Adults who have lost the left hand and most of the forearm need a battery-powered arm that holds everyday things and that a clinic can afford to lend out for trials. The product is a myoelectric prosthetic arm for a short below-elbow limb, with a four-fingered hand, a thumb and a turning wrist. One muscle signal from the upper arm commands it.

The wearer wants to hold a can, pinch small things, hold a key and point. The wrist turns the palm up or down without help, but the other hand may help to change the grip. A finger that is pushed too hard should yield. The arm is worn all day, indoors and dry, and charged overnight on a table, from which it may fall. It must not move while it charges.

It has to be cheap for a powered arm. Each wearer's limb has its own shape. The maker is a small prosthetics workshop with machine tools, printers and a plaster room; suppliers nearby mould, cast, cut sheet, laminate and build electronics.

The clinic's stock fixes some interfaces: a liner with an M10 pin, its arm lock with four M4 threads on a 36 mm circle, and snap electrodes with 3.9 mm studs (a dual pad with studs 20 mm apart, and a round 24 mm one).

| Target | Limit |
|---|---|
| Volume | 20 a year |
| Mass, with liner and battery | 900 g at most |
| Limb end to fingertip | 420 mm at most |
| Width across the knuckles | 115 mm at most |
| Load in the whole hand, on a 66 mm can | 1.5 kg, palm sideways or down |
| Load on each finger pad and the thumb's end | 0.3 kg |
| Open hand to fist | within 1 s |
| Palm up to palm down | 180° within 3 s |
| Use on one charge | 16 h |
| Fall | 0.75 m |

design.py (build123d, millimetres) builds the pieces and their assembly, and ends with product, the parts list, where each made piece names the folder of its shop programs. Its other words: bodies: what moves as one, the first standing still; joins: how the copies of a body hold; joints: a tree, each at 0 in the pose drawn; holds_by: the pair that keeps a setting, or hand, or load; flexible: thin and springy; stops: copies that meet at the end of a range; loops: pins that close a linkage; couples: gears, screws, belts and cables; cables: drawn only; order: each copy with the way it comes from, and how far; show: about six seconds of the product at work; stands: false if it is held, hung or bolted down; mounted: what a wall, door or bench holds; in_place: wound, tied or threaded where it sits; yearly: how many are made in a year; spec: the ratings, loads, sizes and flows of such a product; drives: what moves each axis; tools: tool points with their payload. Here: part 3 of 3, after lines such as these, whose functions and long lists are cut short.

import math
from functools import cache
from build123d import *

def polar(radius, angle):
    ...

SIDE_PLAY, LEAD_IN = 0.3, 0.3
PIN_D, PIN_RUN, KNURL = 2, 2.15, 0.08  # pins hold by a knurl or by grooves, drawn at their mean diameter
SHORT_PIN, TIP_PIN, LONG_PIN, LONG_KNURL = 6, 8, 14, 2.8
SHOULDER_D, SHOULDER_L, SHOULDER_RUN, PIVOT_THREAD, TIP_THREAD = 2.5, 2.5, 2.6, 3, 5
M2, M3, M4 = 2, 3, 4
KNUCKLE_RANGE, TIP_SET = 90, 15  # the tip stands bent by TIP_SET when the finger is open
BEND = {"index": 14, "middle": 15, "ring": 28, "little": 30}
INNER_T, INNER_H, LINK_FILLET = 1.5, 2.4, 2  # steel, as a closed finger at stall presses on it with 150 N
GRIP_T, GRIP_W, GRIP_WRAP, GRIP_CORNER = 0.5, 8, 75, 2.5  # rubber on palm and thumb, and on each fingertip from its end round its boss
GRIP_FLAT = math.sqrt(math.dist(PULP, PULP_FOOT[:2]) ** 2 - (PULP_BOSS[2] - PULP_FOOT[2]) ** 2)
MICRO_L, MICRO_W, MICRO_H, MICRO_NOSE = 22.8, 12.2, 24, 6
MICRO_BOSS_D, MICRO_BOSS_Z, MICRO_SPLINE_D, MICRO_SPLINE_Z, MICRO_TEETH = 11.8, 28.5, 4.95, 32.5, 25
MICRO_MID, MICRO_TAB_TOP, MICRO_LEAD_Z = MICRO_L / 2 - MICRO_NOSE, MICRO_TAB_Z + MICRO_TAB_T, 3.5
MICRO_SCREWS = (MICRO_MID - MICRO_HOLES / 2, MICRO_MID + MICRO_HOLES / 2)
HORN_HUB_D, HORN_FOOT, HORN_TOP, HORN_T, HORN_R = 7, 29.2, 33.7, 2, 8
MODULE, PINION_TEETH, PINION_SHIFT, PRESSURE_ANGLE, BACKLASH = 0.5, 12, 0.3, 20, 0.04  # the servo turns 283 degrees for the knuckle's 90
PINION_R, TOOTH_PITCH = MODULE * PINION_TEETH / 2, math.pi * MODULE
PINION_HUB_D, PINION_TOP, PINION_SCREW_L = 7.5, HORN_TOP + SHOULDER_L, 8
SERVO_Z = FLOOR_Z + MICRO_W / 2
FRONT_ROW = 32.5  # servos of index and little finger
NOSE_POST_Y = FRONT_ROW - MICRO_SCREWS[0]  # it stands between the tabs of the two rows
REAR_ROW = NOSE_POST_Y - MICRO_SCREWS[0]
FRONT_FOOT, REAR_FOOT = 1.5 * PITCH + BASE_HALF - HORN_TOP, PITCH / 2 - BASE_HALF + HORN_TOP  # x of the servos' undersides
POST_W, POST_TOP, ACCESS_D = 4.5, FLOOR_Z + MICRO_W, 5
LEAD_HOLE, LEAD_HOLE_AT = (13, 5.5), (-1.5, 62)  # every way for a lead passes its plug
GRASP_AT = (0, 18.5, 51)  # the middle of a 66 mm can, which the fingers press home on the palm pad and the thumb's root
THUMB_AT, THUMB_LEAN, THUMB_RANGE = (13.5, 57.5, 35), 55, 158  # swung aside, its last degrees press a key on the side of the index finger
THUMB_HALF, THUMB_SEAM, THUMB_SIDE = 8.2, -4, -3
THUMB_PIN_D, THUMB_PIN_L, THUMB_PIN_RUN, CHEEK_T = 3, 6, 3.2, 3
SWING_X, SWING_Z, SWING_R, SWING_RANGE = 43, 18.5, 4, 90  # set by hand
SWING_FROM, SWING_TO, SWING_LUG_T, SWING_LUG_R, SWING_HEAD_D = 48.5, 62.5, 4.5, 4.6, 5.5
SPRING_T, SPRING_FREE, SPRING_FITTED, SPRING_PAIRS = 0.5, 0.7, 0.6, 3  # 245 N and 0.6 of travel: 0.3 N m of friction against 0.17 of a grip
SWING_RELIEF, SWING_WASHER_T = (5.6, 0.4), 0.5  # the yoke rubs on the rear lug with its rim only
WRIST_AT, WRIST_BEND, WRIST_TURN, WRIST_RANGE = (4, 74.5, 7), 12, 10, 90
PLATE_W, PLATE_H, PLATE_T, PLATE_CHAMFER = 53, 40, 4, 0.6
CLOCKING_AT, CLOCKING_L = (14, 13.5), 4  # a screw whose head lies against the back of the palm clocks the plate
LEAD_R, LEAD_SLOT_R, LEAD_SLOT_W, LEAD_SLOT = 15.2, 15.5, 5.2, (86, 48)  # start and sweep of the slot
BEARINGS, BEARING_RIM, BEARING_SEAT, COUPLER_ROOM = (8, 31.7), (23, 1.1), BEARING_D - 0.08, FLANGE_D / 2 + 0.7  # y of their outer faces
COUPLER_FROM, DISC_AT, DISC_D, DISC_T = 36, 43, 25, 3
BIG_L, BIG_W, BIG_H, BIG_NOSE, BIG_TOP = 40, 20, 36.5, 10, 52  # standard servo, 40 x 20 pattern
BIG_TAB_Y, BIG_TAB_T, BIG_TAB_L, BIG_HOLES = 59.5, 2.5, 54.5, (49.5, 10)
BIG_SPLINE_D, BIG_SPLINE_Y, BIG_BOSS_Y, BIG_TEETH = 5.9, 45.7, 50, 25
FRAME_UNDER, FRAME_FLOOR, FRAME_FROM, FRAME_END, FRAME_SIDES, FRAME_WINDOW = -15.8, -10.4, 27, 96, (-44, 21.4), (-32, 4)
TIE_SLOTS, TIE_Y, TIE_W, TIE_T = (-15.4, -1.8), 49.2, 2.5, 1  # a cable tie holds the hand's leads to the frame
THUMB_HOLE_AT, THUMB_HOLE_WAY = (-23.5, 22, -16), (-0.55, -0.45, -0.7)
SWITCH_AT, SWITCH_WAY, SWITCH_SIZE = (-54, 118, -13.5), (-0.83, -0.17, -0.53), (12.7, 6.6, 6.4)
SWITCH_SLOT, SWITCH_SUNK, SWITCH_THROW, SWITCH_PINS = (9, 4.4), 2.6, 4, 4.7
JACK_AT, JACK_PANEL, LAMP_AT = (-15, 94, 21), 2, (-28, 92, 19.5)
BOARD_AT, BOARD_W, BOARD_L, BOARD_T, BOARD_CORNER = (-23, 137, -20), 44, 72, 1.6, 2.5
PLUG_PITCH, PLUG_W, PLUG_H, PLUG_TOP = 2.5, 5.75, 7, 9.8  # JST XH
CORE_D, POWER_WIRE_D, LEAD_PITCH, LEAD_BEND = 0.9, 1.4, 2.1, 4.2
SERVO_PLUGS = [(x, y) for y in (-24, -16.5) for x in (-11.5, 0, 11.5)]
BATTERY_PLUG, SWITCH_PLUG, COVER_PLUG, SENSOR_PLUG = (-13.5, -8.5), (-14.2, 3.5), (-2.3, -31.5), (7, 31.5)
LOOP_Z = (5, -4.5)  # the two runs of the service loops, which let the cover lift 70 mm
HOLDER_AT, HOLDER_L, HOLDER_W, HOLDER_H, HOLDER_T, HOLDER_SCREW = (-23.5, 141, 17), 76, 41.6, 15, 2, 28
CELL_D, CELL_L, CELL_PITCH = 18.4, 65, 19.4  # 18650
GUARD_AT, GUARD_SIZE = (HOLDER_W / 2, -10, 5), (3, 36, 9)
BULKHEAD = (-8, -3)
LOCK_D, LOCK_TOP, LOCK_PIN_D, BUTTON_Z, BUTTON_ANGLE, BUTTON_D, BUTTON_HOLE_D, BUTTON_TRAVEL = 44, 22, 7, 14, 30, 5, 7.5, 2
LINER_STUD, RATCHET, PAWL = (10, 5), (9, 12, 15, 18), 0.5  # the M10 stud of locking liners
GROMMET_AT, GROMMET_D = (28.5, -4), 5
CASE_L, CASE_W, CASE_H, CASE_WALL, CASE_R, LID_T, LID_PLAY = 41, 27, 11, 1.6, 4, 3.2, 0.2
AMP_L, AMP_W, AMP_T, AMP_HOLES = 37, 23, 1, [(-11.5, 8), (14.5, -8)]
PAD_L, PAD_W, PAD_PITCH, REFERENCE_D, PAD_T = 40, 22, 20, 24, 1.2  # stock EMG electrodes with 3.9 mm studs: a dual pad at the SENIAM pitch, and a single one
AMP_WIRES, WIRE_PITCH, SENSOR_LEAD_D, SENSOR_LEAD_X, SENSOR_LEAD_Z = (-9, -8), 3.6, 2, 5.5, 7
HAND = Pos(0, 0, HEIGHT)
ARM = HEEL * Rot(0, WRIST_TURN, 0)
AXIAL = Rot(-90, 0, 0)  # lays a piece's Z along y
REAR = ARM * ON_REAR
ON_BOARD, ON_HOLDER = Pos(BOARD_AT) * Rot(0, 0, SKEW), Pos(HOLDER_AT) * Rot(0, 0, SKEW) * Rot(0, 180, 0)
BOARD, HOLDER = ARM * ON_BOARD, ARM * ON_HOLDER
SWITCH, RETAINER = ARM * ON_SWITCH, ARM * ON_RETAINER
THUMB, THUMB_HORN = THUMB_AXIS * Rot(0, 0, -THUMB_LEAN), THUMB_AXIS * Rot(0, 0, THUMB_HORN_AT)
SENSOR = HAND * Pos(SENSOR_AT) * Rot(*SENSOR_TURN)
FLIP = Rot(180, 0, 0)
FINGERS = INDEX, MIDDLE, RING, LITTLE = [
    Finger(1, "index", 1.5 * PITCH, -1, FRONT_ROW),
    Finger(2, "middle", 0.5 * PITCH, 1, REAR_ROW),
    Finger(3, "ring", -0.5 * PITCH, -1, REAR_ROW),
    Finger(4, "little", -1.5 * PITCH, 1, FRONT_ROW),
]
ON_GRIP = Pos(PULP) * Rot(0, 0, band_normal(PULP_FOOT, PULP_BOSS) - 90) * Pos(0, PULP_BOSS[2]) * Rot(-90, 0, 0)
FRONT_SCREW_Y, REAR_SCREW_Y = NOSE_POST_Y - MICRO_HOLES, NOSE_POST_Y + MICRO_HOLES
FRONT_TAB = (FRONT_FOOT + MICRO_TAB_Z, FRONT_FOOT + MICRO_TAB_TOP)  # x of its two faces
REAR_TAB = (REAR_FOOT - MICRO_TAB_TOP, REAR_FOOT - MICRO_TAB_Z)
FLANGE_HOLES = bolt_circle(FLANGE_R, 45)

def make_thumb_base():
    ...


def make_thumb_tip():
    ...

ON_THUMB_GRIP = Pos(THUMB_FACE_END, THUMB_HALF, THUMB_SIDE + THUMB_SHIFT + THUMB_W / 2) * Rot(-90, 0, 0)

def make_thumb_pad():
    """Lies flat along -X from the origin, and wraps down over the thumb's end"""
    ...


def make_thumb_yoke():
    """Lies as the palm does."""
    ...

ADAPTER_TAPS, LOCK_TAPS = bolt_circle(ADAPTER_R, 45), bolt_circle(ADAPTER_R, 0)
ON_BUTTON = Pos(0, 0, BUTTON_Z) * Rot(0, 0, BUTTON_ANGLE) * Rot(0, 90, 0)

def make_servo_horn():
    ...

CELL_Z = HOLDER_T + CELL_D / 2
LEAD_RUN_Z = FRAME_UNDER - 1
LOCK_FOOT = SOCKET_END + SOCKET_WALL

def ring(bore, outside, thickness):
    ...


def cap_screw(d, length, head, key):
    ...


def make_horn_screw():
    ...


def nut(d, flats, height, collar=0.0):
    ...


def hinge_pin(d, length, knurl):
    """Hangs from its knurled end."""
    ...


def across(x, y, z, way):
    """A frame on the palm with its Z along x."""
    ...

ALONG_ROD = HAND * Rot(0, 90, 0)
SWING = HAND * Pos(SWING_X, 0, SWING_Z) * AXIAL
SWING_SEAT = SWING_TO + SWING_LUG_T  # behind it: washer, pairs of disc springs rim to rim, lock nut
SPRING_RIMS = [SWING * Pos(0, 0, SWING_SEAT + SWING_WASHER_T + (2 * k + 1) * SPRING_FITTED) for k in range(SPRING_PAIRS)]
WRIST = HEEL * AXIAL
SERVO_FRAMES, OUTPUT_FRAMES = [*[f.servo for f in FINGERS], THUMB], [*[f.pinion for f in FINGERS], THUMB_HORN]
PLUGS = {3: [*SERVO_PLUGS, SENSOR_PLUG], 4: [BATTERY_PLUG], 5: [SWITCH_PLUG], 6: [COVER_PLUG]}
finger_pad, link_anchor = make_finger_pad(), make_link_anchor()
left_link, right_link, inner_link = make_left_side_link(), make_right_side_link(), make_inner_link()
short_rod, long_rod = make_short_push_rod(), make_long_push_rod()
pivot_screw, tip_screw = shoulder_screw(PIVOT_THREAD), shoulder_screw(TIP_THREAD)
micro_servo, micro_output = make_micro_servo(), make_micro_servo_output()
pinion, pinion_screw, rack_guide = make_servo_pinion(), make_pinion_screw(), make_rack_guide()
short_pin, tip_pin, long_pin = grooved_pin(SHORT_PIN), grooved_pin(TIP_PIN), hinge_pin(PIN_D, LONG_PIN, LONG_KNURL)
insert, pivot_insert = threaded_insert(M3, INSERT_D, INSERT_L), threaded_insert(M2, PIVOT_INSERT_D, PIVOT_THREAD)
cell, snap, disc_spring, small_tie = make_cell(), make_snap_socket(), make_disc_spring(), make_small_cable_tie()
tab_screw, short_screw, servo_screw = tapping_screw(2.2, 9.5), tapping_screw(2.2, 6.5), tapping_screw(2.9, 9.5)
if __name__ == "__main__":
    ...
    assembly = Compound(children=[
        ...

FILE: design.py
        *[f.tip * ON_GRIP * finger_pad for f in FINGERS],  # Finger pad
        *[f.side_link * left_link for f in FINGERS],  # Left side link
        *[f.side_link * right_link for f in FINGERS],  # Right side link
        *[f.inner_link * Pos(0, 0, -INNER_T / 2) * inner_link for f in FINGERS],  # Inner link
        *[f.push_rod * short_rod for f in (INDEX, LITTLE)],  # Short push rod
        *[f.push_rod * long_rod for f in (MIDDLE, RING)],  # Long push rod
        *[place * pivot_insert for f in FINGERS for place in (*f.ear_pins, f.lever_pin)],  # Pivot insert
        *[place * pivot_screw for f in FINGERS for place in (*f.ear_pins, f.lever_pin)],  # Pivot screw
        *[place * tip_screw for f in FINGERS for place in f.tip_pins],  # Tip screw
        *[f.middle * Pos(0, 0, LONG_PIN / 2) * long_pin for f in FINGERS],  # Long pin
        *[place * short_pin for f in FINGERS for place in f.short_pins],  # Short pin

        *[f.tip * Pos(0, 0, TIP_PIN / 2) * tip_pin for f in FINGERS],  # Tip pin
        *[place * micro_servo for place in SERVO_FRAMES],  # Micro servo
        *[place * micro_output for place in OUTPUT_FRAMES],  # Micro servo output
        *[f.pinion * pinion for f in FINGERS],  # Servo pinion
        *[f.pinion * Pos(0, 0, PINION_TOP) * pinion_screw for f in FINGERS],  # Pinion screw
        *[f.guide * rack_guide for f in FINGERS],  # Rack guide
        *[across(FRONT_TAB[1], FRONT_SCREW_Y, SERVO_Z, way) * tab_screw for way in (1, -1)],  # Tab screw
        *[across(FRONT_TAB[1], NOSE_POST_Y, SERVO_Z, way) * short_screw for way in (1, -1)],  # Short tapping screw
        *[across(REAR_TAB[1], REAR_SCREW_Y, SERVO_Z, way) * tab_screw for way in (1, -1)],  # Tab screw
        # Thumb
        HAND * make_thumb_yoke(),  # Thumb yoke-1
        THUMB * make_thumb_base(),  # Thumb base-1
        THUMB * make_thumb_tip(),  # Thumb tip-1
        THUMB * ON_THUMB_GRIP * make_thumb_pad(),  # Thumb pad-1
        THUMB_HORN * make_servo_horn(),  # Servo horn-1
        THUMB_HORN * Pos(0, 0, HORN_TOP) * make_horn_screw(),  # Horn screw-1
        *[THUMB * Pos(x, 0, MICRO_TAB_TOP) * tab_screw for x in MICRO_SCREWS],  # Tab screw
        THUMB_HORN * Pos(HORN_R, 0, HORN_TOP) * short_screw,  # Short tapping screw
        THUMB * Pos(0, 0, THUMB_SIDE - SIDE_PLAY - CHEEK_T - 0.1) * FLIP * hinge_pin(THUMB_PIN_D, THUMB_PIN_L, LONG_KNURL),  # Thumb pin-1
        SWING * Pos(0, 0, SWING_FROM) * FLIP * cap_screw(M3, 30, SWING_HEAD_D, 2.5),  # Swing screw-1
        SWING * Pos(0, 0, SWING_SEAT) * ring(3.2, 7, SWING_WASHER_T),  # Swing washer-1
        *[place * Pos(0, 0, -SPRING_FREE) * disc_spring for rims in SPRING_RIMS for place in (rims, rims * FLIP)],  # Disc spring
        SPRING_RIMS[-1] * Pos(0, 0, SPRING_FITTED) * nut(M3, 5.5, 2.4, 1.6),  # Swing nut-1
    ])


# ---------------------------------------------------------------- the product
def at(frame, *point):
    return [round(v, 3) for v in (frame * Pos(*point or (0, 0, 0))).position]


def moved(frame, *step):
    return [round(v, 5) for v in (frame * Pos(*step)).position - frame.position]


def toward(frame, *direction):
    return moved(frame, *Vector(direction).normalized())


def nth(name, *numbers):
    return [f"{name}-{n}" for n in numbers]


def run(name, first, last):
    return nth(name, *range(first, last + 1))


def put(copies, frame, direction=(0, 0, 1), travel=30):
    return {"put": [copies] if isinstance(copies, str) else copies, "from": toward(frame, *direction), "travel": travel}


def hinge(name, on, moves, frame, **more):
    return {"name": name, "type": "hinge", "on": on, "moves": moves, "at": at(frame), "axis": toward(frame, 0, 0, 1), **more}


def made(name, material, finish):
    return {name: {"folder": name.lower().replace(" ", "_"), "material": material, "finish": finish}}


def tapped(diameter, pitch, start, end, male=False):
    return {"male": male, "d": diameter, "pitch": pitch, "from": list(start), "to": list(end)}


def bought_shoulder_screw(thread, grams, forming=False):
    """It forms its thread in plastic, or has a patch of thread lock for brass or steel."""
    name = f"shoulder screw {SHOULDER_D} x {SHOULDER_L}, " + (f"thread-forming {M2} x {thread}" if forming else f"M{M2} x {thread}, with thread lock")
    return {"bought": name, "finish": "blackened steel", "material": "steel", "grams": grams, "threads": [tapped(M2, -0.6 if forming else 0.4, (0, 0, 0), (0, 0, -thread), True)]}


def bought_grooved_pin(length, grams):
    return {"bought": f"grooved pin {PIN_D} x {length}, with centre grooves", "finish": "stainless steel", "material": "stainless steel", "grams": grams}


def bought_pin(d, length, knurl, grams):
    return {"bought": f"hinge pin {d} x {length}, knurled over {knurl} at one end", "finish": "stainless steel", "material": "stainless steel", "grams": grams}


BLUE, BLACK, WHITE = "#34405e plastic", "#1b1d20 plastic", "#ece8de plastic"
RED, DARK = "#c8381a rubber", "black rubber"
SERVO_CORES, SENSOR_CORES = ["#e8961e rubber", RED, "#7a4520 rubber"], ["dark grey rubber", "#5a1410 rubber", DARK]  # pins 1 to 3 at both ends: signal, plus, minus
UP, DOWN, BACK, FORWARD = (0, 0, 1), (0, 0, -1), (0, 1, 0), (0, -1, 0)
MICRO = "micro bus servo, HLS3606M class, 5.5 V, 0.15 N m rated, 0.55 N m at stall, own current limit and heat cut-out, metal gears, magnetic encoder, lead to length"
STANDARD = "servo DS3235, 5.5 V, 3.0 N m and 2.0 A at stall, coreless motor, steel gears 373 to 1, potentiometer"
BEARING = "flanged ball bearing F6801-2RS, 12 x 21 x 5"
LOCK, SLIDE_SWITCH = "prosthetic shuttle lock for arms, four-hole, M4 on a 36 mm circle", "slide switch 6 A 28 V"
GUARDED_HOLDER = "two-bay holder in series, with 2S protection board 8 A and thermistor"
POLES = {"Three-pole": 3, "Four-pole": 4, "Five-pole": 5, "Six-pole": 6}
COVER_PLUGS, DISC_SPRINGS = ["Four-pole plug-1", "Six-pole plug-1"], run("Disc spring", 1, 2 * SPRING_PAIRS)
HEADERS, CABLE_PLUGS = ([copy for name, poles in POLES.items() for copy in run(f"{name} {part}", 1, len(PLUGS[poles]))] for part in ("header", "plug"))
SWITCH_SCREWS, SENSOR_SCREWS, PALM_COVER_SCREWS, NOSE_SCREWS, HORN_END_SCREWS = (run("Short tapping screw", *span) for span in ((1, 2), (3, 4), (5, 10), (11, 12), (13, 13)))
ELECTRODES = ["Gel electrode-1", "Reference electrode-1"]
PUSH_RODS = {"index": "Short push rod-1", "little": "Short push rod-2", "middle": "Long push rod-1", "ring": "Long push rod-2"}


def finger_copies(finger):
    n = finger.number
    names = dict(base="Finger base segment", middle="Finger middle segment", tip="Fingertip", left="Left side link", right="Right side link", inner="Inner link", anchor="Link anchor", pad="Finger pad")
    names |= dict(long_pin="Long pin", tip_pin="Tip pin", servo="Micro servo", output="Micro servo output", pinion="Servo pinion", pinion_screw="Pinion screw", guide="Rack guide")
    copies = {key: f"{name}-{n}" for key, name in names.items()}
    copies |= dict(rod=PUSH_RODS[finger.name], ear_screws=run("Pivot screw", 3 * n - 2, 3 * n - 1), lever_screw=f"Pivot screw-{3 * n}")
    copies |= dict(inserts=run("Pivot insert", 3 * n - 2, 3 * n))
    return copies | dict(tip_screws=run("Tip screw", 2 * n - 1, 2 * n), pins=run("Short pin", 2 * n - 1, 2 * n))


def finger_bodies(finger):
    c, name = finger_copies(finger), finger.name
    return {
        f"{name} base": [c["base"], c["long_pin"], *c["inserts"], *c["ear_screws"], c["lever_screw"]],
        f"{name} middle": [c["middle"]],
        f"{name} tip": [c["tip"], c["pad"], c["tip_pin"], *c["tip_screws"]],
        f"{name} left link": [c["left"]],
        f"{name} right link": [c["right"]],
        f"{name} inner link": [c["inner"], *c["pins"]],
        f"{name} push rod": [c["rod"]],
        f"{name} rack guide": [c["guide"]],
        f"{name} pinion": [c["output"], c["pinion"], c["pinion_screw"]],
    }


def finger_joints(finger):
    name = finger.name
    return [
        hinge(f"{name} knuckle", "hand", f"{name} base", finger.base, range=[-BEND[name], KNUCKLE_RANGE - BEND[name]]),
        hinge(f"{name} middle joint", f"{name} base", f"{name} middle", finger.middle),
        hinge(f"{name} tip joint", f"{name} middle", f"{name} tip", finger.tip),
        hinge(f"{name} inner link", "hand", f"{name} inner link", finger.anchor),
        hinge(f"{name} left link", f"{name} base", f"{name} left link", finger.ear_pins[0]),
        hinge(f"{name} right link", f"{name} base", f"{name} right link", finger.ear_pins[1]),
        hinge(f"{name} pinion", "hand", f"{name} pinion", finger.pinion * Pos(0, 0, MICRO_BOSS_Z)),
        hinge(f"{name} rack guide", f"{name} pinion", f"{name} rack guide", finger.guide * Pos(0, 0, (HORN_FOOT + HORN_TOP) / 2)),
        {"name": f"{name} push rod", "type": "slide", "on": f"{name} rack guide", "moves": f"{name} push rod", "at": at(finger.mesh), "axis": toward(finger.guide, 1, 0, 0)},
    ]


def finger_loops(finger):
    pins = [("inner link", "middle", finger.spur), ("left link", "tip", finger.tip_pins[0]), ("right link", "tip", finger.tip_pins[1]), ("push rod", "base", finger.lever_pin)]
    return [{"between": [f"{finger.name} {a}", f"{finger.name} {b}"], "at": at(frame), "axis": toward(frame, 0, 0, 1)} for a, b, frame in pins]


def finger_couple(finger):
    c = finger_copies(finger)
    return {"follows": f"{finger.name} push rod", "drive": f"{finger.name} rack guide", "ratio": math.radians(PINION_R), "between": [c["rod"], c["pinion"]]}


def finger_joins(finger):
    c = finger_copies(finger)
    pressed = [(c["long_pin"], c["base"]), (c["pins"][0], c["inner"]), (c["pins"][1], c["inner"]), (c["tip_pin"], c["tip"]), (c["pinion"], c["output"])]
    pressed += [(insert, c["base"]) for insert in c["inserts"]]
    return [*[[a, b, "press"] for a, b in pressed], [c["pad"], c["tip"], "glue"]]


def servo_steps(finger):
    """The servo gets its rack guide and pinion, drops into the palm and is screwed down."""
    c, n, way = finger_copies(finger), int(finger.x < 0), math.copysign(1, finger.x)
    steps = [{"put": [c["servo"], c["output"]]}, *[put(c[key], finger.pinion, travel=12) for key in ("guide", "pinion", "pinion_screw")]]
    screws = [f"Tab screw-{n + 1}", NOSE_SCREWS[n]] if finger.row == FRONT_ROW else [f"Tab screw-{n + 3}"]
    return [{"group": f"{finger.name} servo", "steps": steps}, put(f"@{finger.name} servo", HAND, travel=40), put(screws, HAND, (way, 0, 0), 45)]


def finger_steps(finger):
    """The finger is built on the bench and slides into the palm; its rack enters the guide and rolls the pinion, whose zero is then taught."""
    c = finger_copies(finger)
    steps = [{"group": f"{finger.name} tip", "steps": [{"put": [c["tip"]]}, put(c["pad"], finger.tip * ON_GRIP, (-0.5, 0, 1), 10)]}]
    steps += [{"put": [c["middle"]]}, put(f"@{finger.name} tip", finger.middle, (1, 0, 0), 15), put(c["tip_pin"], finger.lane, travel=12)]
    steps += [put(c["inner"], finger.base, (0, -1, 0), 15), put(c["pins"][1], finger.lane, travel=12)]
    steps += [put(c["anchor"], finger.lane, (0, -1, 0), 15), put(c["pins"][0], finger.lane, travel=12)]
    inserts = [put(insert, place, travel=8) for insert, place in zip(c["inserts"], (*finger.ear_pins, finger.lever_pin))]
    steps += [{"group": f"{finger.name} base", "steps": [{"put": [c["base"]]}, *inserts]}]
    steps += [put(f"@{finger.name} base", finger.base, (-0.2, -1, 0), 30), put(c["long_pin"], finger.lane, travel=20)]
    for link, k in ((c["left"], 0), (c["right"], 1)):
        steps += [put(link, finger.ear_pins[k], travel=10), put([c["ear_screws"][k], c["tip_screws"][k]], finger.ear_pins[k], travel=10)]
    steps += [put(c["rod"], finger.lever_pin, travel=10), put(c["lever_screw"], finger.lever_pin, travel=10)]
    return [{"group": f"{finger.name} finger", "steps": steps}, put(f"@{finger.name} finger", HAND, FORWARD, 70)]


def cable(diameter, finish, *points):
    """Points are (body, frame, place, direction)."""
    return {"d": diameter, "finish": finish, "through": [[body, at(frame, *place), toward(frame, *direction)] for body, frame, place, direction in points]}


def three_cores(finishes, points, first_pitch=0.0):
    """A lead whose cores lie in a triangle, and part at the plug; with first_pitch, also at the start."""
    bundle, across, before = [], Vector(toward(BOARD, 1, 0, 0)), Vector(toward(BOARD, *DOWN))
    for body, frame, place, direction in reversed(points):
        heading = Vector(toward(frame, *direction))
        if before.cross(heading).length > 1e-3:
            across = across.rotate(Axis((0, 0, 0), before.cross(heading)), before.get_angle(heading))
        bundle.insert(0, (body, Location(Plane(at(frame, *place), x_dir=across, z_dir=heading))))
        before = heading
    cores = []
    for k, finish in enumerate(finishes):
        path = [(body, frame, (*polar(0.58 * CORE_D, 210 - 120 * k), 0), UP) for body, frame in bundle]
        for end, pitch in ((0, first_pitch), (-1, PLUG_PITCH)):
            if pitch:
                body, frame, place, direction = points[end]
                path[end] = (body, frame * Pos((k - 1) * pitch, 0), place, direction)
        cores.append(cable(CORE_D, finish, *path))
    return cores


def into_plug(place, pole=0.0, heading=BACK):
    """The last bend of a lead, from its run under the cells down into its plug."""
    x, y, top = place[0] + pole * PLUG_PITCH, place[1], BOARD_T + PLUG_TOP
    return [("forearm", BOARD, (x - LEAD_BEND * heading[0], y - LEAD_BEND * heading[1], top + LEAD_BEND), heading), ("forearm", BOARD, (x, y, top), DOWN)]


def under_frame(x, plug):
    """From the wrist, under the frame and up through its window, to a servo plug."""
    return [
        ("forearm", ARM, (x, FRAME_FROM + 1, LEAD_RUN_Z - 0.5), BACK),
        ("forearm", ARM, (x - 1.5, TIE_Y, LEAD_RUN_Z), BACK),
        ("forearm", ARM, (x - 3, BIG_TAB_Y + 10, LEAD_RUN_Z - 0.5), (-0.1, 1, 0)),
        ("forearm", ARM, ((x + (ON_BOARD * Pos(plug)).position.X) / 2, FRAME_END - 3, -11), (0, 1, 0.6)),
        *into_plug(plug),
    ]


def finger_lead(finger):
    """Under the palm cover, on the far side of its ribs from the racks, and down behind the rear servo's head."""
    s, lane = math.copysign(1, finger.x), 2.5 - finger.number
    x, over, well = LEAD_HOLE_AT[0] + LEAD_PITCH * lane, POST_TOP + 1.9, s * 9.6
    bend = (over - SERVO_Z) / 2
    if finger.row == FRONT_ROW:
        foot, y, hole = s * (FRONT_FOOT + MICRO_LEAD_Z), FRONT_ROW + MICRO_NOSE, LEAD_HOLE_AT[1] - 1
        start = [((foot, y, SERVO_Z), BACK), ((foot - s * 0.5, y + bend, SERVO_Z + bend), UP), ((s * 10.8, y + 2 * bend, over), BACK), ((s * 10.8, hole - bend, over), BACK)]
    else:
        foot, y, hole = s * (REAR_FOOT - MICRO_LEAD_Z), REAR_ROW - MICRO_NOSE, LEAD_HOLE_AT[1] + 1.3
        start = [((foot, y, SERVO_Z), FORWARD), ((foot - s * 0.2, y - bend, SERVO_Z + bend), UP), ((foot - s * 1.5, y, over), (-s * 0.5, 1, 0)), ((well + s * bend, hole, over), (-s, 0, 0))]
    start += [((well, hole, over - bend), DOWN), (((well + x) / 2, hole, 3.6), (x - well, 0, -5)), ((x, LEAD_HOLE_AT[1] - 0.5, -3), (0, 0.4, -1))]
    slot, radius = LEAD_SLOT[0] + 18 - 8 * lane, LEAD_R + LEAD_PITCH * (finger.number % 2)
    loop = [(23, 10.8, 1), (46, 16.2, 0), (25, 21.5, -1)]  # degrees on, y, way round: the slack for a quarter turn each way
    return [
        *[("hand", HAND, *p) for p in start],
        *[("hand", WRIST, (*polar(LEAD_R, slot), y), UP) for y in (-1, PLATE_T + 0.2)],
        *[("forearm", ARM * AXIAL, (*polar(radius, slot + on), y), (*polar(way, slot + on + 90), 0.25)) for on, y, way in loop],
        *under_frame(-6 + LEAD_PITCH * lane, SERVO_PLUGS[(2, 1, 4, 0)[finger.number - 1]]),
    ]


SLACK = [((76, 25.5), (-1, 0, 0)), ((65, 23.5), FORWARD), ((54, 21.5), (-1, 0, 0)), ((65, 23.5), BACK)]  # for thumb and wrist: two bights on the heel, behind the grasp
THUMB_LEAD = [
    ("thumb", THUMB, (-MICRO_NOSE, 0, MICRO_LEAD_Z), (-1, -0.3, 0)),
    ("thumb", THUMB, (-8.8, -5, MICRO_LEAD_Z), (0.1, -1, 0)),
    ("thumb", THUMB, (-2.5, -11, MICRO_LEAD_Z - 0.5), (1, -0.5, -0.2)),
    *[("hand", HAND, (5 - 4.2 * k, *SLACK[k % 4][0]), SLACK[k % 4][1]) for k in range(8)],
    ("hand", HAND, (-30, 71, 23), (-1, 0, -0.3)),
    ("hand", HAND, (-42, 67, 14), (-0.2, 0.4, -1)),
    ("hand", HAND, (-40, 76, 2), (0.35, 0.55, -1)),
    ("forearm", HAND, (-31.5, 85, -13.5), (1, 0.6, -0.4)),
    ("forearm", ARM, THUMB_HOLE_AT, [-v for v in THUMB_HOLE_WAY]),
    ("forearm", ARM, (-17, 23, -13.4), (1, 0.1, -0.4)),
    *under_frame(-11.3, SERVO_PLUGS[3]),
]
WRIST_LEAD = [
    ("forearm", ARM, (BIG_NOSE, BIG_TOP + BIG_H - 4, 0), (1, 0, 0)),
    ("forearm", ARM, (BIG_NOSE + 4.6, BIG_TOP + BIG_H + 1, -1), BACK),
    ("forearm", ARM, (0, 108, -4.8), (-0.6, 1, 0)),
    *into_plug(SERVO_PLUGS[5]),
]
SENSOR_LEAD = [
    ("forearm", SENSOR, (*AMP_WIRES, LID_T + AMP_T), (0.4, 0.6, 1)),
    ("forearm", SENSOR, (1, -4.5, SENSOR_LEAD_Z + 0.5), (1, 0, 0)),
    *[("forearm", SENSOR, (SENSOR_LEAD_X, y - CASE_W / 2, SENSOR_LEAD_Z), FORWARD) for y in (4, -4)],
    ("forearm", REAR, (45, -72, 40), (-1, -0.3, -0.3)),  # the slack for the elbow
    ("forearm", REAR, (16, -76, 34), (-1, 0.1, -0.2)),
    ("forearm", REAR, (-4, -62, 27), (0, 1, -0.5)),
    ("forearm", REAR, (10, -47, 19), (1, 0.4, -0.3)),
    ("forearm", REAR, (33, -24, 12), (0.1, 1, -0.2)),
    ("forearm", REAR, (*GROMMET_AT, BULKHEAD[1] + 1.5), DOWN),
    ("forearm", REAR, (*GROMMET_AT, BULKHEAD[0] - 3.5), DOWN),
    ("forearm", ARM, (-5.5, 173, -1), (-0.1, -1, -0.7)),
    ("forearm", ARM, (-13, 158, -7.5), (-1, -0.15, 0)),
    *into_plug(SENSOR_PLUG),
]


def service_loop(x, y):
    """Forward beside the wrist servo as far as y, and back."""
    high, low = LOOP_Z
    points = [((x, y + 12, high), FORWARD), ((x, y, (high + low) / 2), DOWN), ((x, y + 12, low), BACK)]
    return [("forearm", ARM, *point) for point in points]


def battery_wire(pole):
    """From the front edge of the protection board. A contact bears 3 A, so plus and minus have two each."""
    x, y, z = GUARD_AT[0] + GUARD_SIZE[0] / 2, GUARD_AT[1] - GUARD_SIZE[1] / 2, GUARD_AT[2] + GUARD_SIZE[2] / 2 - 2 * pole
    return cable(POWER_WIRE_D, RED if pole < 0 else DARK, ("forearm", HOLDER, (x, y, z), FORWARD), *service_loop(-41.2 + 1.5 * pole, 78), *into_plug(BATTERY_PLUG, pole))


def switch_wire(pin, way):
    """Two wires from each of the switch's two lugs. Their plug has an empty fifth way in its middle, so it can't be swapped with the battery's."""
    start = ("forearm", SWITCH, (pin * SWITCH_PINS, way * POWER_WIRE_D / 2, -SWITCH_SIZE[2] - 2.5), (-0.3 - pin, 0, -1))
    return cable(POWER_WIRE_D, RED, start, *into_plug(SWITCH_PLUG, 3 * pin - 1.5 + way / 2))


def cover_wires():
    """Minus and plus of the lamp, the cells' thermistor and the charging socket, all in one plug."""
    ends = [(ARM, Vector(LAMP_AT) - Vector(0, 0, JACK_PANEL + 5), DOWN), (HOLDER, Vector(CELL_PITCH / 2, -HOLDER_L / 2, CELL_Z), (0.5, -1, 0.3)), (ARM, Vector(JACK_AT) - Vector(0, 0, 13), DOWN)]
    wires = []
    for pole in range(6):
        frame, middle, heading = ends[pole // 2]
        pin = ("forearm", frame, middle + Vector(PLUG_PITCH * (pole % 2 - 0.5), 0, 0), heading)
        corner = [("forearm", ARM, (-30 + 0.5 * pole, 98 - pole, z), (way, 0.5 * way, 0)) for z, way in zip(LOOP_Z, (-1, 1))]
        wires.append(cable(CORE_D, RED if pole % 2 else DARK, pin, corner[0], *service_loop(-37.5 + pole, 68), corner[1], *into_plug(COVER_PLUG, pole - 2.5)))
    return wires


def grip(*angles):
    """Knuckle angles from the open hand, index to little finger."""
    return {f"{f.name} knuckle": angle - BEND[f.name] for f, angle in zip(FINGERS, angles)}


product = {
    "name": "Myoelectric prosthetic arm with a linkage hand",
    "yearly": 20,
    "pieces": {
        **{k: v for name in ("Palm", "Palm cover", "Link anchor", "Finger base segment", "Thumb base", "Thumb tip", "Thumb yoke") for k, v in made(name, "PETG", BLUE).items()},
        **{k: v for name in ("Finger middle segment", "Fingertip") for k, v in made(name, "PA12", BLUE).items()},
        **{k: v for name in ("Left side link", "Right side link", "Rack guide") for k, v in made(name, "PA12", BLACK).items()},
        **{k: v for name in ("Palm pad", "Finger pad", "Thumb pad") for k, v in made(name, "rubber NBR", "#34405e rubber").items()},
        **{k: v for name in ("Wrist plate", "Wrist coupler", "Wrist frame", "Switch retainer") for k, v in made(name, "PETG", BLACK).items()},
        **{k: v for name in ("Forearm shell", "Forearm cover") for k, v in made(name, "PA12", "#262a2b matt plastic").items()},
        **{k: v for name in ("Sensor case", "Sensor lid") for k, v in made(name, "PETG", WHITE).items()},
        **made("Socket", "PA12", "#202626 gloss paint"),
        **made("Inner link", "steel DC01", "blackened steel"),
        **made("Short push rod", "steel C45", "blackened steel"),
        **made("Long push rod", "steel C45", "blackened steel"),
        **made("Knuckle rod", "stainless steel 420", "stainless steel"),
        **made("Wrist shaft", "aluminium 6061-T6", "aluminium"),
        **made("Socket adapter", "aluminium 6061-T6", "aluminium"),
        **made("Controller board", "FR4", "green plastic"),
        **made("Sensor board", "FR4", "green plastic"),
        "Micro servo": {"bought": MICRO, "finish": BLACK, "material": "aluminium", "grams": 19},
        "Micro servo output": {"bought": MICRO, "finish": "brass", "material": "brass", "grams": 1, "threads": [tapped(2.5, 0.45, (0, 0, MICRO_SPLINE_Z), (0, 0, MICRO_SPLINE_Z - 6))]},
        "Servo horn": {"bought": "servo horn, 25 teeth, one arm, hole at 8 mm", "finish": BLACK, "material": "PA6-GF30", "grams": 0.3},
        "Servo pinion": {"bought": f"servo pinion, module {MODULE}, {PINION_TEETH} teeth, hardened, for the {MICRO_TEETH}-tooth spline of {MICRO_SPLINE_D} mm", "finish": "blackened steel", "material": "steel", "grams": 1.4},
        "Wrist servo": {"bought": STANDARD, "finish": BLACK, "material": "ABS", "grams": 58.4},
        "Wrist servo output": {"bought": STANDARD, "finish": "brass", "material": "brass", "grams": 1.6, "threads": [tapped(M3, 0.5, (0, 0, BIG_BOSS_Y - BIG_SPLINE_Y), (0, 0, BIG_BOSS_Y - BIG_SPLINE_Y - 6))]},
        "Disc horn": {"bought": "servo disc horn 25 mm, 25 teeth", "finish": "aluminium", "material": "aluminium", "grams": 3.4, "threads": [tapped(M3, 0.5, (*p, DISC_AT), (*p, DISC_AT + DISC_T)) for p in FLANGE_HOLES]},
        "Bearing inner ring": {"bought": BEARING, "finish": "steel", "material": "bearing steel", "grams": 2},
        "Bearing outer ring": {"bought": BEARING, "finish": "steel", "material": "bearing steel", "grams": 4.8},
        "Wave washer": {"bought": "wave washer 12.2 x 14.8 x 0.2, 1.0 free, 30 N at 0.5", "finish": "stainless steel", "material": "stainless spring steel 301", "grams": 0.09, "flexible": True},
        "E-clip": {"bought": "DIN6799 8"},
        "Cable tie": {"bought": "cable tie 2.5 x 100", "finish": BLACK, "material": "PA6", "grams": 0.2, "flexible": True},
        "Small cable tie": {"bought": "cable tie 1.8 x 60", "finish": BLACK, "material": "PA6", "grams": 0.05, "flexible": True},
        "Cell strap": {"bought": "hook-and-loop strap 10 x 150", "finish": "black webbing", "material": "nylon webbing", "grams": 0.8, "flexible": True},
        "Pin lock": {"bought": LOCK, "finish": BLACK, "material": "acetal (POM)", "grams": 32, "threads": [tapped(M4, 0.7, (*p, LOCK_FOOT), (*p, LOCK_FOOT + 10)) for p in LOCK_TAPS]},
        "Release button": {"bought": LOCK, "finish": "chrome", "material": "aluminium", "grams": 3},
        "Liner": {"bought": "locking liner, below-elbow, 3 mm", "finish": "light grey rubber", "material": "silicone", "grams": 50, "threads": [tapped(LINER_STUD[0], 1.5, (0, 0, LOCK_TOP), (0, 0, LOCK_TOP + LINER_STUD[1] + 1))]},
        "Liner pin": {"bought": "ratchet locking pin M10", "finish": "stainless steel", "material": "stainless steel", "grams": 7, "threads": [tapped(LINER_STUD[0], 1.5, (0, 0, LOCK_TOP + LINER_STUD[1]), (0, 0, LOCK_TOP), True)]},
        "Grommet": {"bought": "cable grommet for a 5 mm hole", "finish": "black rubber", "material": "rubber", "grams": 0.2},
        "Cell": {"bought": "lithium-ion cell 18650, 3.7 V 2.6 Ah", "finish": "blue plastic", "material": "steel", "grams": 45},
        "Battery holder": {"bought": GUARDED_HOLDER, "finish": BLACK, "material": "PP", "grams": 13},
        "Protection board": {"bought": GUARDED_HOLDER, "finish": "green plastic", "material": "FR4", "grams": 2},
        "Main switch": {"bought": SLIDE_SWITCH, "finish": BLACK, "material": "PA6", "grams": 1.5},
        "Switch slider": {"bought": SLIDE_SWITCH, "finish": BLACK, "material": "PA6", "grams": 0.05},
        "Charging socket": {"bought": "JACK 5.5x2.1"},
        "Socket nut": {"bought": "ISO4035 M8x1"},
        "Lamp": {"bought": "LED 3", "finish": "green"},
        **{f"{name} {part}": {"bought": f"JST XH {part}, {poles} poles, 3 A", "finish": WHITE, "material": "PA6", "grams": 0.3} for name, poles in POLES.items() for part in ("header", "plug")},
        "Snap socket": {"bought": "electrode snap socket for 3.9 mm studs", "finish": "nickel", "material": "brass", "grams": 0.5},
        "Gel electrode": {"bought": f"dual EMG snap electrode {PAD_L} x {PAD_W}, studs {PAD_PITCH} apart, Noraxon 272 type", "finish": "#cfcdc6 plastic", "material": "foam", "grams": 1.5},
        "Reference electrode": {"bought": f"EMG snap electrode, {REFERENCE_D} round, Kendall H124SG type", "finish": "#cfcdc6 plastic", "material": "foam", "grams": 0.8},
        "Pivot screw": bought_shoulder_screw(PIVOT_THREAD, 0.25),
        "Tip screw": bought_shoulder_screw(TIP_THREAD, 0.29, forming=True),
        "Pinion screw": {"bought": f"wafer-head screw M2.5 x {PINION_SCREW_L}, head 7 x 0.8, with thread lock", "finish": "blackened steel", "material": "steel", "grams": 0.5, "threads": [tapped(2.5, 0.45, (0, 0, 0), (0, 0, -PINION_SCREW_L), True)]},
        "Pivot insert": {"bought": "INSERT M2x3"},
        "Short pin": bought_grooved_pin(SHORT_PIN, 0.15),
        "Tip pin": bought_grooved_pin(TIP_PIN, 0.2),
        "Long pin": bought_pin(PIN_D, LONG_PIN, LONG_KNURL, 0.35),
        "Thumb pin": bought_pin(THUMB_PIN_D, THUMB_PIN_L, LONG_KNURL, 0.33),
        "Rod washer": {"bought": "ISO7089 M2"},
        "Rod nut": {"bought": "ISO10511 M2"},
        "Horn screw": {"bought": "ISO7045 M2.5x5"},  # set with thread lock, like the flange screws and the screw of the disc horn
        "Tab screw": {"bought": "TAPPING 2.2x9.5"},
        "Short tapping screw": {"bought": "TAPPING 2.2x6.5"},
        "Clocking screw": {"bought": f"TAPPING 2.2x{CLOCKING_L}"},
        "Wrist servo screw": {"bought": "TAPPING 2.9x9.5"},
        "Swing screw": {"bought": "ISO4762 M3x30"},
        "Disc spring": {"bought": "disc spring 8 x 3.2 x 0.5, 0.7 free, 2450 N/mm", "finish": "blackened steel", "material": "spring steel", "grams": 0.17, "flexible": True},
        "Swing washer": {"bought": "ISO7089 M3"},
        "Swing nut": {"bought": "ISO10511 M3"},
        "Insert": {"bought": "INSERT M3x4"},
        "Case screw": {"bought": "ISO7380 M3x6", "finish": "blackened steel"},
        "Flange screw": {"bought": "ISO7380 M3x10"},
        "Adapter screw": {"bought": "ISO4762 M4x10"},
        "Lock screw": {"bought": "ISO10642 M4x16"},
    },
    "bodies": {
        "forearm": ["Forearm shell-1"],
        "hand": [
            *["Palm-1", "Knuckle rod-1", "Wrist plate-1", "Wrist shaft-1", "Wrist coupler-1", "Disc horn-1", "Wrist servo output-1", "Wave washer-1", "E-clip-1", "Case screw-15"],
            *["Swing screw-1", "Swing washer-1", *DISC_SPRINGS, "Swing nut-1", *run("Bearing inner ring", 1, 2), *run("Flange screw", 1, 8), *run("Insert", 15, 18)],
            *[*run("Rod washer", 1, 2), *run("Rod nut", 1, 2), *run("Link anchor", 1, 4), *run("Micro servo", 1, 4)],
            *[*run("Tab screw", 1, 4), *NOSE_SCREWS, "Palm cover-1", "Palm pad-1", *PALM_COVER_SCREWS, "Clocking screw-1"],
        ],
        **{body: copies for finger in FINGERS for body, copies in finger_bodies(finger).items()},
        "thumb yoke": ["Thumb yoke-1", "Thumb pin-1", "Micro servo output-5", "Servo horn-1", "Horn screw-1", *HORN_END_SCREWS],
        "thumb": ["Thumb base-1", "Thumb tip-1", "Thumb pad-1", "Micro servo-5", *run("Tab screw", 5, 6)],
        "slider": ["Switch slider-1"],
        "button": ["Release button-1"],
    },
    "joins": [
        *[join for finger in FINGERS for join in finger_joins(finger)],
        *[[insert, host, "press"] for first, last, host in ((1, 6, "Wrist frame-1"), (7, 12, "Forearm shell-1"), (13, 14, "Forearm cover-1"), (15, 18, "Palm-1")) for insert in run("Insert", first, last)],
        *[[bearing, "Wrist frame-1", "press"] for bearing in run("Bearing outer ring", 1, 2)],
        ["Servo horn-1", "Micro servo output-5", "press"],
        ["Disc horn-1", "Wrist servo output-1", "press"],
        ["Thumb pin-1", "Thumb yoke-1", "press"],
        ["E-clip-1", "Wrist shaft-1", "snap"],
        ["Liner pin-1", "Pin lock-1", "snap"],  # a ratchet, which the release button frees
        ["Lamp-1", "Forearm cover-1", "glue"],
        ["Palm pad-1", "Palm cover-1", "glue"],  # the pads are cut from self-adhesive sheet
        ["Thumb pad-1", "Thumb tip-1", "glue"],
        *[[cell, "Battery holder-1", "snap"] for cell in run("Cell", 1, 2)],
        ["Cell strap-1", "Battery holder-1", "tie"],
        ["Cable tie-1", "Wrist frame-1", "tie"],
        *[[header, "Controller board-1", "solder"] for header in HEADERS],
        *[[plug, header, "press"] for plug, header in zip(CABLE_PLUGS, HEADERS)],
        *[[snap, "Sensor board-1", "solder"] for snap in run("Snap socket", 1, 3)],
        *[[pad, snap, "snap"] for pad, snap in zip(("Gel electrode-1", *ELECTRODES), run("Snap socket", 1, 3))],
    ],
    "joints": [
        hinge("wrist", "forearm", "hand", WRIST * Pos(0, 0, BEARINGS[0]), range=[WRIST_TURN - WRIST_RANGE, WRIST_TURN + WRIST_RANGE]),
        *[joint for finger in FINGERS for joint in finger_joints(finger)],
        hinge("thumb swing", "hand", "thumb yoke", SWING * Pos(0, 0, THUMB_AT[1]), range=[0, SWING_RANGE], holds_by=["Thumb yoke-1", "Palm-1"]),  # the disc springs press it on the rear lug
        hinge("thumb", "thumb yoke", "thumb", THUMB * Pos(0, 0, MICRO_BOSS_Z), range=[0, THUMB_RANGE]),
        {"name": "main switch", "type": "slide", "on": "forearm", "moves": "slider", "at": at(SWITCH), "axis": toward(SWITCH, 1, 0, 0), "range": [-SWITCH_THROW, 0], "holds_by": ["Switch slider-1", "Main switch-1"]},
        {"name": "socket release", "type": "slide", "on": "forearm", "moves": "button", "at": at(REAR * ON_BUTTON, 0, 0, LOCK_D / 2), "axis": toward(REAR * ON_BUTTON, *UP), "range": [-BUTTON_TRAVEL, 0], "holds_by": "hand"},  # the lock's own spring returns it
    ],
    "loops": [loop for finger in FINGERS for loop in finger_loops(finger)],
    "couples": [finger_couple(finger) for finger in FINGERS],
    "stops": [{"joint": "thumb swing", "at": end, "between": ["Thumb yoke-1", "Palm-1"]} for end in (0, SWING_RANGE)],
    # The current limit is set to 0.2 N m for the fingers and 0.3 N m for the thumb; after 2 s there a servo falls back to its rated 0.15 N m, and holds on with 0.5 W.
    # Rack and lever gain 2.6 to 1 with the finger open, where the knuckles' figures hold and a load on the tip asks most; 3.5 half closed, 2.2 in the fist.
    # So the rated torque holds 3 N or more on a fingertip at every angle. A finger that is pushed harder gives way.
    "drives": [
        {"joint": "wrist", "by": ["Wrist servo-1", "Wrist servo output-1"], "rated": 1, "peak": 3, "speed": 90},  # a third of its stall torque lasts
        *[{"joint": f"{f.name} knuckle", "by": [f"Micro servo-{f.number}", f"Micro servo output-{f.number}"], "rated": 0.39, "peak": 0.52, "speed": 190} for f in FINGERS],
        {"joint": "thumb", "by": ["Micro servo-5", "Micro servo output-5"], "rated": 0.15, "peak": 0.3, "speed": 300},
    ],

    "tools": [  # 1.5 kg in the whole hand, or 0.3 kg on each digit
        {"on": "Palm cover-1", "at": at(HAND, *GRASP_AT), "payload_kg": 1.5},
        *[{"on": f"Fingertip-{f.number}", "at": at(f.tip * ON_GRIP, GRIP_FLAT / 2, 0, GRIP_T), "payload_kg": 0.3} for f in FINGERS],
        {"on": "Thumb tip-1", "at": at(THUMB * ON_THUMB_GRIP, 0, 0, GRIP_T), "payload_kg": 0.3},
    ],
    # Rails
    #   7.4 V, 5 A: two cells > protection board > battery plug > 5 A fuse > switch plug > main switch, which cuts all drives.
    #   10 V, 0.55 A: double-insulated medical adapter > charging socket > resettable fuse > series diode > charger > fuse > cells. While it is in, the drives stay off.
    #       The charger stops above 10.6 V, and when the cells' thermistor is outside 0 to 45 C.
    #   5.5 V, 5 A: step-down converter on the controller > a resettable fuse for each servo. All six draw 4.45 A at the most; the controller shuts the rail off at rest.
    #   5 V, 0.25 A: regulator on the controller, for the microcontroller, the lamp and the muscle sensor.
    # Drives and sensors: each servo holds its own driver and angle sensor, and takes one three-core lead
    #   four finger servos, 0.45 A at their limit: through the palm and the slot of the wrist plate, to the serial bus, on which each reports its angle, current and temperature
    #   thumb servo, 0.65 A at its limit, on the same bus: round the edge of the palm, into the hole of the forearm shell
    #   wrist servo, 2.0 A at stall: inside the forearm, to a pulse output
    #   muscle sensor, 1 mA: three-core lead through the grommet, to an analogue input
    #   lamp, 3 mA: two wires, to an output that blinks it for charging, a fault and flat cells. There is no brake and no fan.
    "cables": [
        *[core for lead in (*map(finger_lead, FINGERS), THUMB_LEAD, WRIST_LEAD) for core in three_cores(SERVO_CORES, lead)],
        *three_cores(SENSOR_CORES, SENSOR_LEAD, WIRE_PITCH),
        *[battery_wire(pole) for pole in (-1.5, -0.5, 0.5, 1.5)],
        *[switch_wire(pin, way) for pin in (0, 1) for way in (-1, 1)],
        *cover_wires(),
    ],
    "order": [
        {"put": ["Forearm shell-1"]},
        put(run("Insert", 7, 12), ARM),
        put("Grommet-1", REAR),
        {"group": "socket", "steps": [
            {"put": ["Socket-1"]},
            put("Pin lock-1", REAR, travel=100),
            put("Release button-1", REAR * ON_BUTTON),
            put("Socket adapter-1", REAR, DOWN),
            put(run("Lock screw", 1, 4), REAR, DOWN),
        ]},
        put("@socket", REAR),
        put(run("Adapter screw", 1, 4), REAR, DOWN, 15),
        {"group": "wrist drive", "steps": [
            {"put": ["Wrist frame-1"]},
            put(run("Insert", 1, 4), ARM, DOWN),
            put(run("Insert", 5, 6), ARM),
            put(["Bearing outer ring-1", "Bearing inner ring-1"], ARM, FORWARD, 15),
            {"put": ["Bearing outer ring-2", "Bearing inner ring-2"], "path": [moved(ARM, 0, 7, 0), moved(ARM, 0, 0, 30)]},
            {"group": "wrist servo", "steps": [
                {"put": ["Wrist servo-1", "Wrist servo output-1"]},
                put("Disc horn-1", WRIST, DOWN),
                put("Case screw-15", WRIST, DOWN),
                put("Wrist coupler-1", WRIST, DOWN),
                put(run("Flange screw", 5, 8), WRIST, DOWN),
            ]},
            put("@wrist servo", ARM, travel=40),
            put(run("Wrist servo screw", 1, 4), ARM, BACK, 15),
        ]},
        {"group": "controller", "steps": [{"put": ["Controller board-1"]}, put(HEADERS, BOARD)]},
        put(["Main switch-1", "Switch slider-1"], SWITCH, DOWN, 12),
        put("Switch retainer-1", RETAINER, travel=8),
        put(SWITCH_SCREWS, RETAINER, travel=10),
        {"put": ["@controller"], "path": [moved(BOARD, 0, 0, 2.6), moved(BOARD, 2.8, 0, 0), moved(BOARD, 0, 0, 50)]},
        put(run("Case screw", 9, 12), ARM, travel=40),
        {"group": "hand", "steps": [
            {"put": ["Palm-1"]},
            put(run("Insert", 15, 18), WRIST),
            *[step for finger in (INDEX, LITTLE, MIDDLE, RING) for step in servo_steps(finger)],  # the front row's screws are in before the rear row's leads lie in their way
            *[step for finger in (MIDDLE, RING, INDEX, LITTLE) for step in finger_steps(finger)],
            put("Knuckle rod-1", ALONG_ROD, DOWN, 110),
            *[put(f"{name}-{n}", ALONG_ROD, (0, 0, s), 10) for name in ("Rod washer", "Rod nut") for n, s in ((1, -1), (2, 1))],
            put("Palm cover-1", HAND, travel=15),
            put(PALM_COVER_SCREWS, HAND, travel=15),
            put("Palm pad-1", HAND, travel=5),
            {"group": "thumb", "steps": [
                {"put": ["Micro servo-5", "Micro servo output-5"]},
                put("Thumb tip-1", THUMB, DOWN, 40),
                put("Thumb base-1", THUMB, (-1, 0, 0), 15),  # the lead lies in its slot
                put(run("Tab screw", 5, 6), THUMB),
                put("Thumb yoke-1", HAND, DOWN),
                put("Thumb pin-1", THUMB, DOWN),
                put("Servo horn-1", THUMB),
                put(["Horn screw-1", *HORN_END_SCREWS], THUMB),
                put("Thumb pad-1", THUMB, (1, 1, 0), 10),
            ]},
            put("@thumb", HAND),
            {"put": ["Swing screw-1"], "path": [moved(HAND, 0, -37, 0), moved(HAND, 0, 0, 60)]},
            *[put(copy, SWING, travel=8) for copy in ("Swing washer-1", *DISC_SPRINGS, "Swing nut-1")],
            {"group": "wrist plate", "steps": [{"put": ["Wrist plate-1"]}, put("Clocking screw-1", WRIST, DOWN, 10)]},
            put("@wrist plate", WRIST),  # the four finger leads go through its slot, plugs and all
            put("Wrist shaft-1", WRIST),
            put(run("Flange screw", 1, 4), WRIST, travel=50),
            put("Wave washer-1", WRIST, travel=40),
        ]},
        {"group": "hand and wrist", "steps": [
            {"put": ["@wrist drive"]},
            put("@hand", WRIST, DOWN, 50),
            put("E-clip-1", ARM),
            {"put": ["Cable tie-1"], "in_place": "tied"},
        ]},
        put("@hand and wrist", ARM, travel=60),  # the thumb's plug first goes in through the hole of the shell
        put(run("Case screw", 1, 4), ARM, DOWN),
        {"put": ["Small cable tie-1"], "in_place": "tied"},
        put([plug for plug in CABLE_PLUGS if plug not in COVER_PLUGS], BOARD, travel=40),
        {"group": "cover", "steps": [
            {"put": ["Forearm cover-1"]},
            put([*run("Insert", 13, 14), "Lamp-1"], ARM, DOWN),
            put("Charging socket-1", ARM),
            put("Socket nut-1", ARM, DOWN),
            put(["Battery holder-1", "Protection board-1"], HOLDER),
            put(run("Case screw", 13, 14), HOLDER),
            put(run("Cell", 1, 2), HOLDER),
            {"put": ["Cell strap-1"], "in_place": "wound"},
        ]},
        put(COVER_PLUGS, BOARD, travel=40),  # the cover is held above the shell, on its service loops
        {"put": ["@cover"], "path": [moved(ARM, 0, 0, 24), moved(ARM, -45, 0, 20)]},  # in under the open thumb
        put(run("Case screw", 5, 8), ARM),
        {"group": "liner", "steps": [{"put": ["Liner-1"]}, put("Liner pin-1", REAR, DOWN)]},
        put("@liner", REAR, travel=100),
        {"group": "sensor", "steps": [
            {"put": ["Sensor board-1"]},
            put(run("Snap socket", 1, 3), SENSOR, DOWN),
            put("Sensor case-1", SENSOR),
            {"put": ["Small cable tie-2"], "in_place": "tied"},
            put("Sensor lid-1", SENSOR, DOWN),
            put(SENSOR_SCREWS, SENSOR, DOWN),
            put(ELECTRODES, SENSOR, DOWN),
        ]},
        put("@sensor", SENSOR),
    ],
    "show": [
        {"move": grip(0, 0, 0, 0), "seconds": 0.4},
        {"move": {**grip(62, 62.7, 90, 90), "thumb": 106}, "seconds": 0.9},  # three-finger pinch, pad on pad
        {"move": {"wrist": -80}, "seconds": 1},
        {"move": {"wrist": 45}, "seconds": 1.4},
        {"move": {**grip(0, 0, 0, 0), "thumb": 0, "wrist": 0}, "seconds": 0.9},
        {"move": {**grip(0, 90, 90, 90), "thumb swing": 85}, "seconds": 0.9},  # pointing; the wearer's other hand swings the thumb
        {"move": {**grip(80, 90, 90, 90), "thumb": 154}, "seconds": 0.9},  # key grip
        {"move": {**grip(*BEND.values()), "thumb": 0, "thumb swing": 0}, "seconds": 0.9},
    ],
    "spec": {
        "grams": 780,
        "use": "worn, held",
        "drop_mm": 750,  # off a table, when it is taken off to charge
        "volts": 7.4,
        "run_hours": 16,  # at a mean draw of 0.8 W
        "loads": [*[{"on": tip, "newtons": 3, "way": list(DOWN)} for tip in run("Fingertip", 1, 4)], {"on": "Palm-1", "newtons": 15, "way": list(DOWN)}],
    },
    "stands": False,
    "mounted": ["Socket-1", "Gel electrode-1"],  # on the wearer's stump and upper arm
}
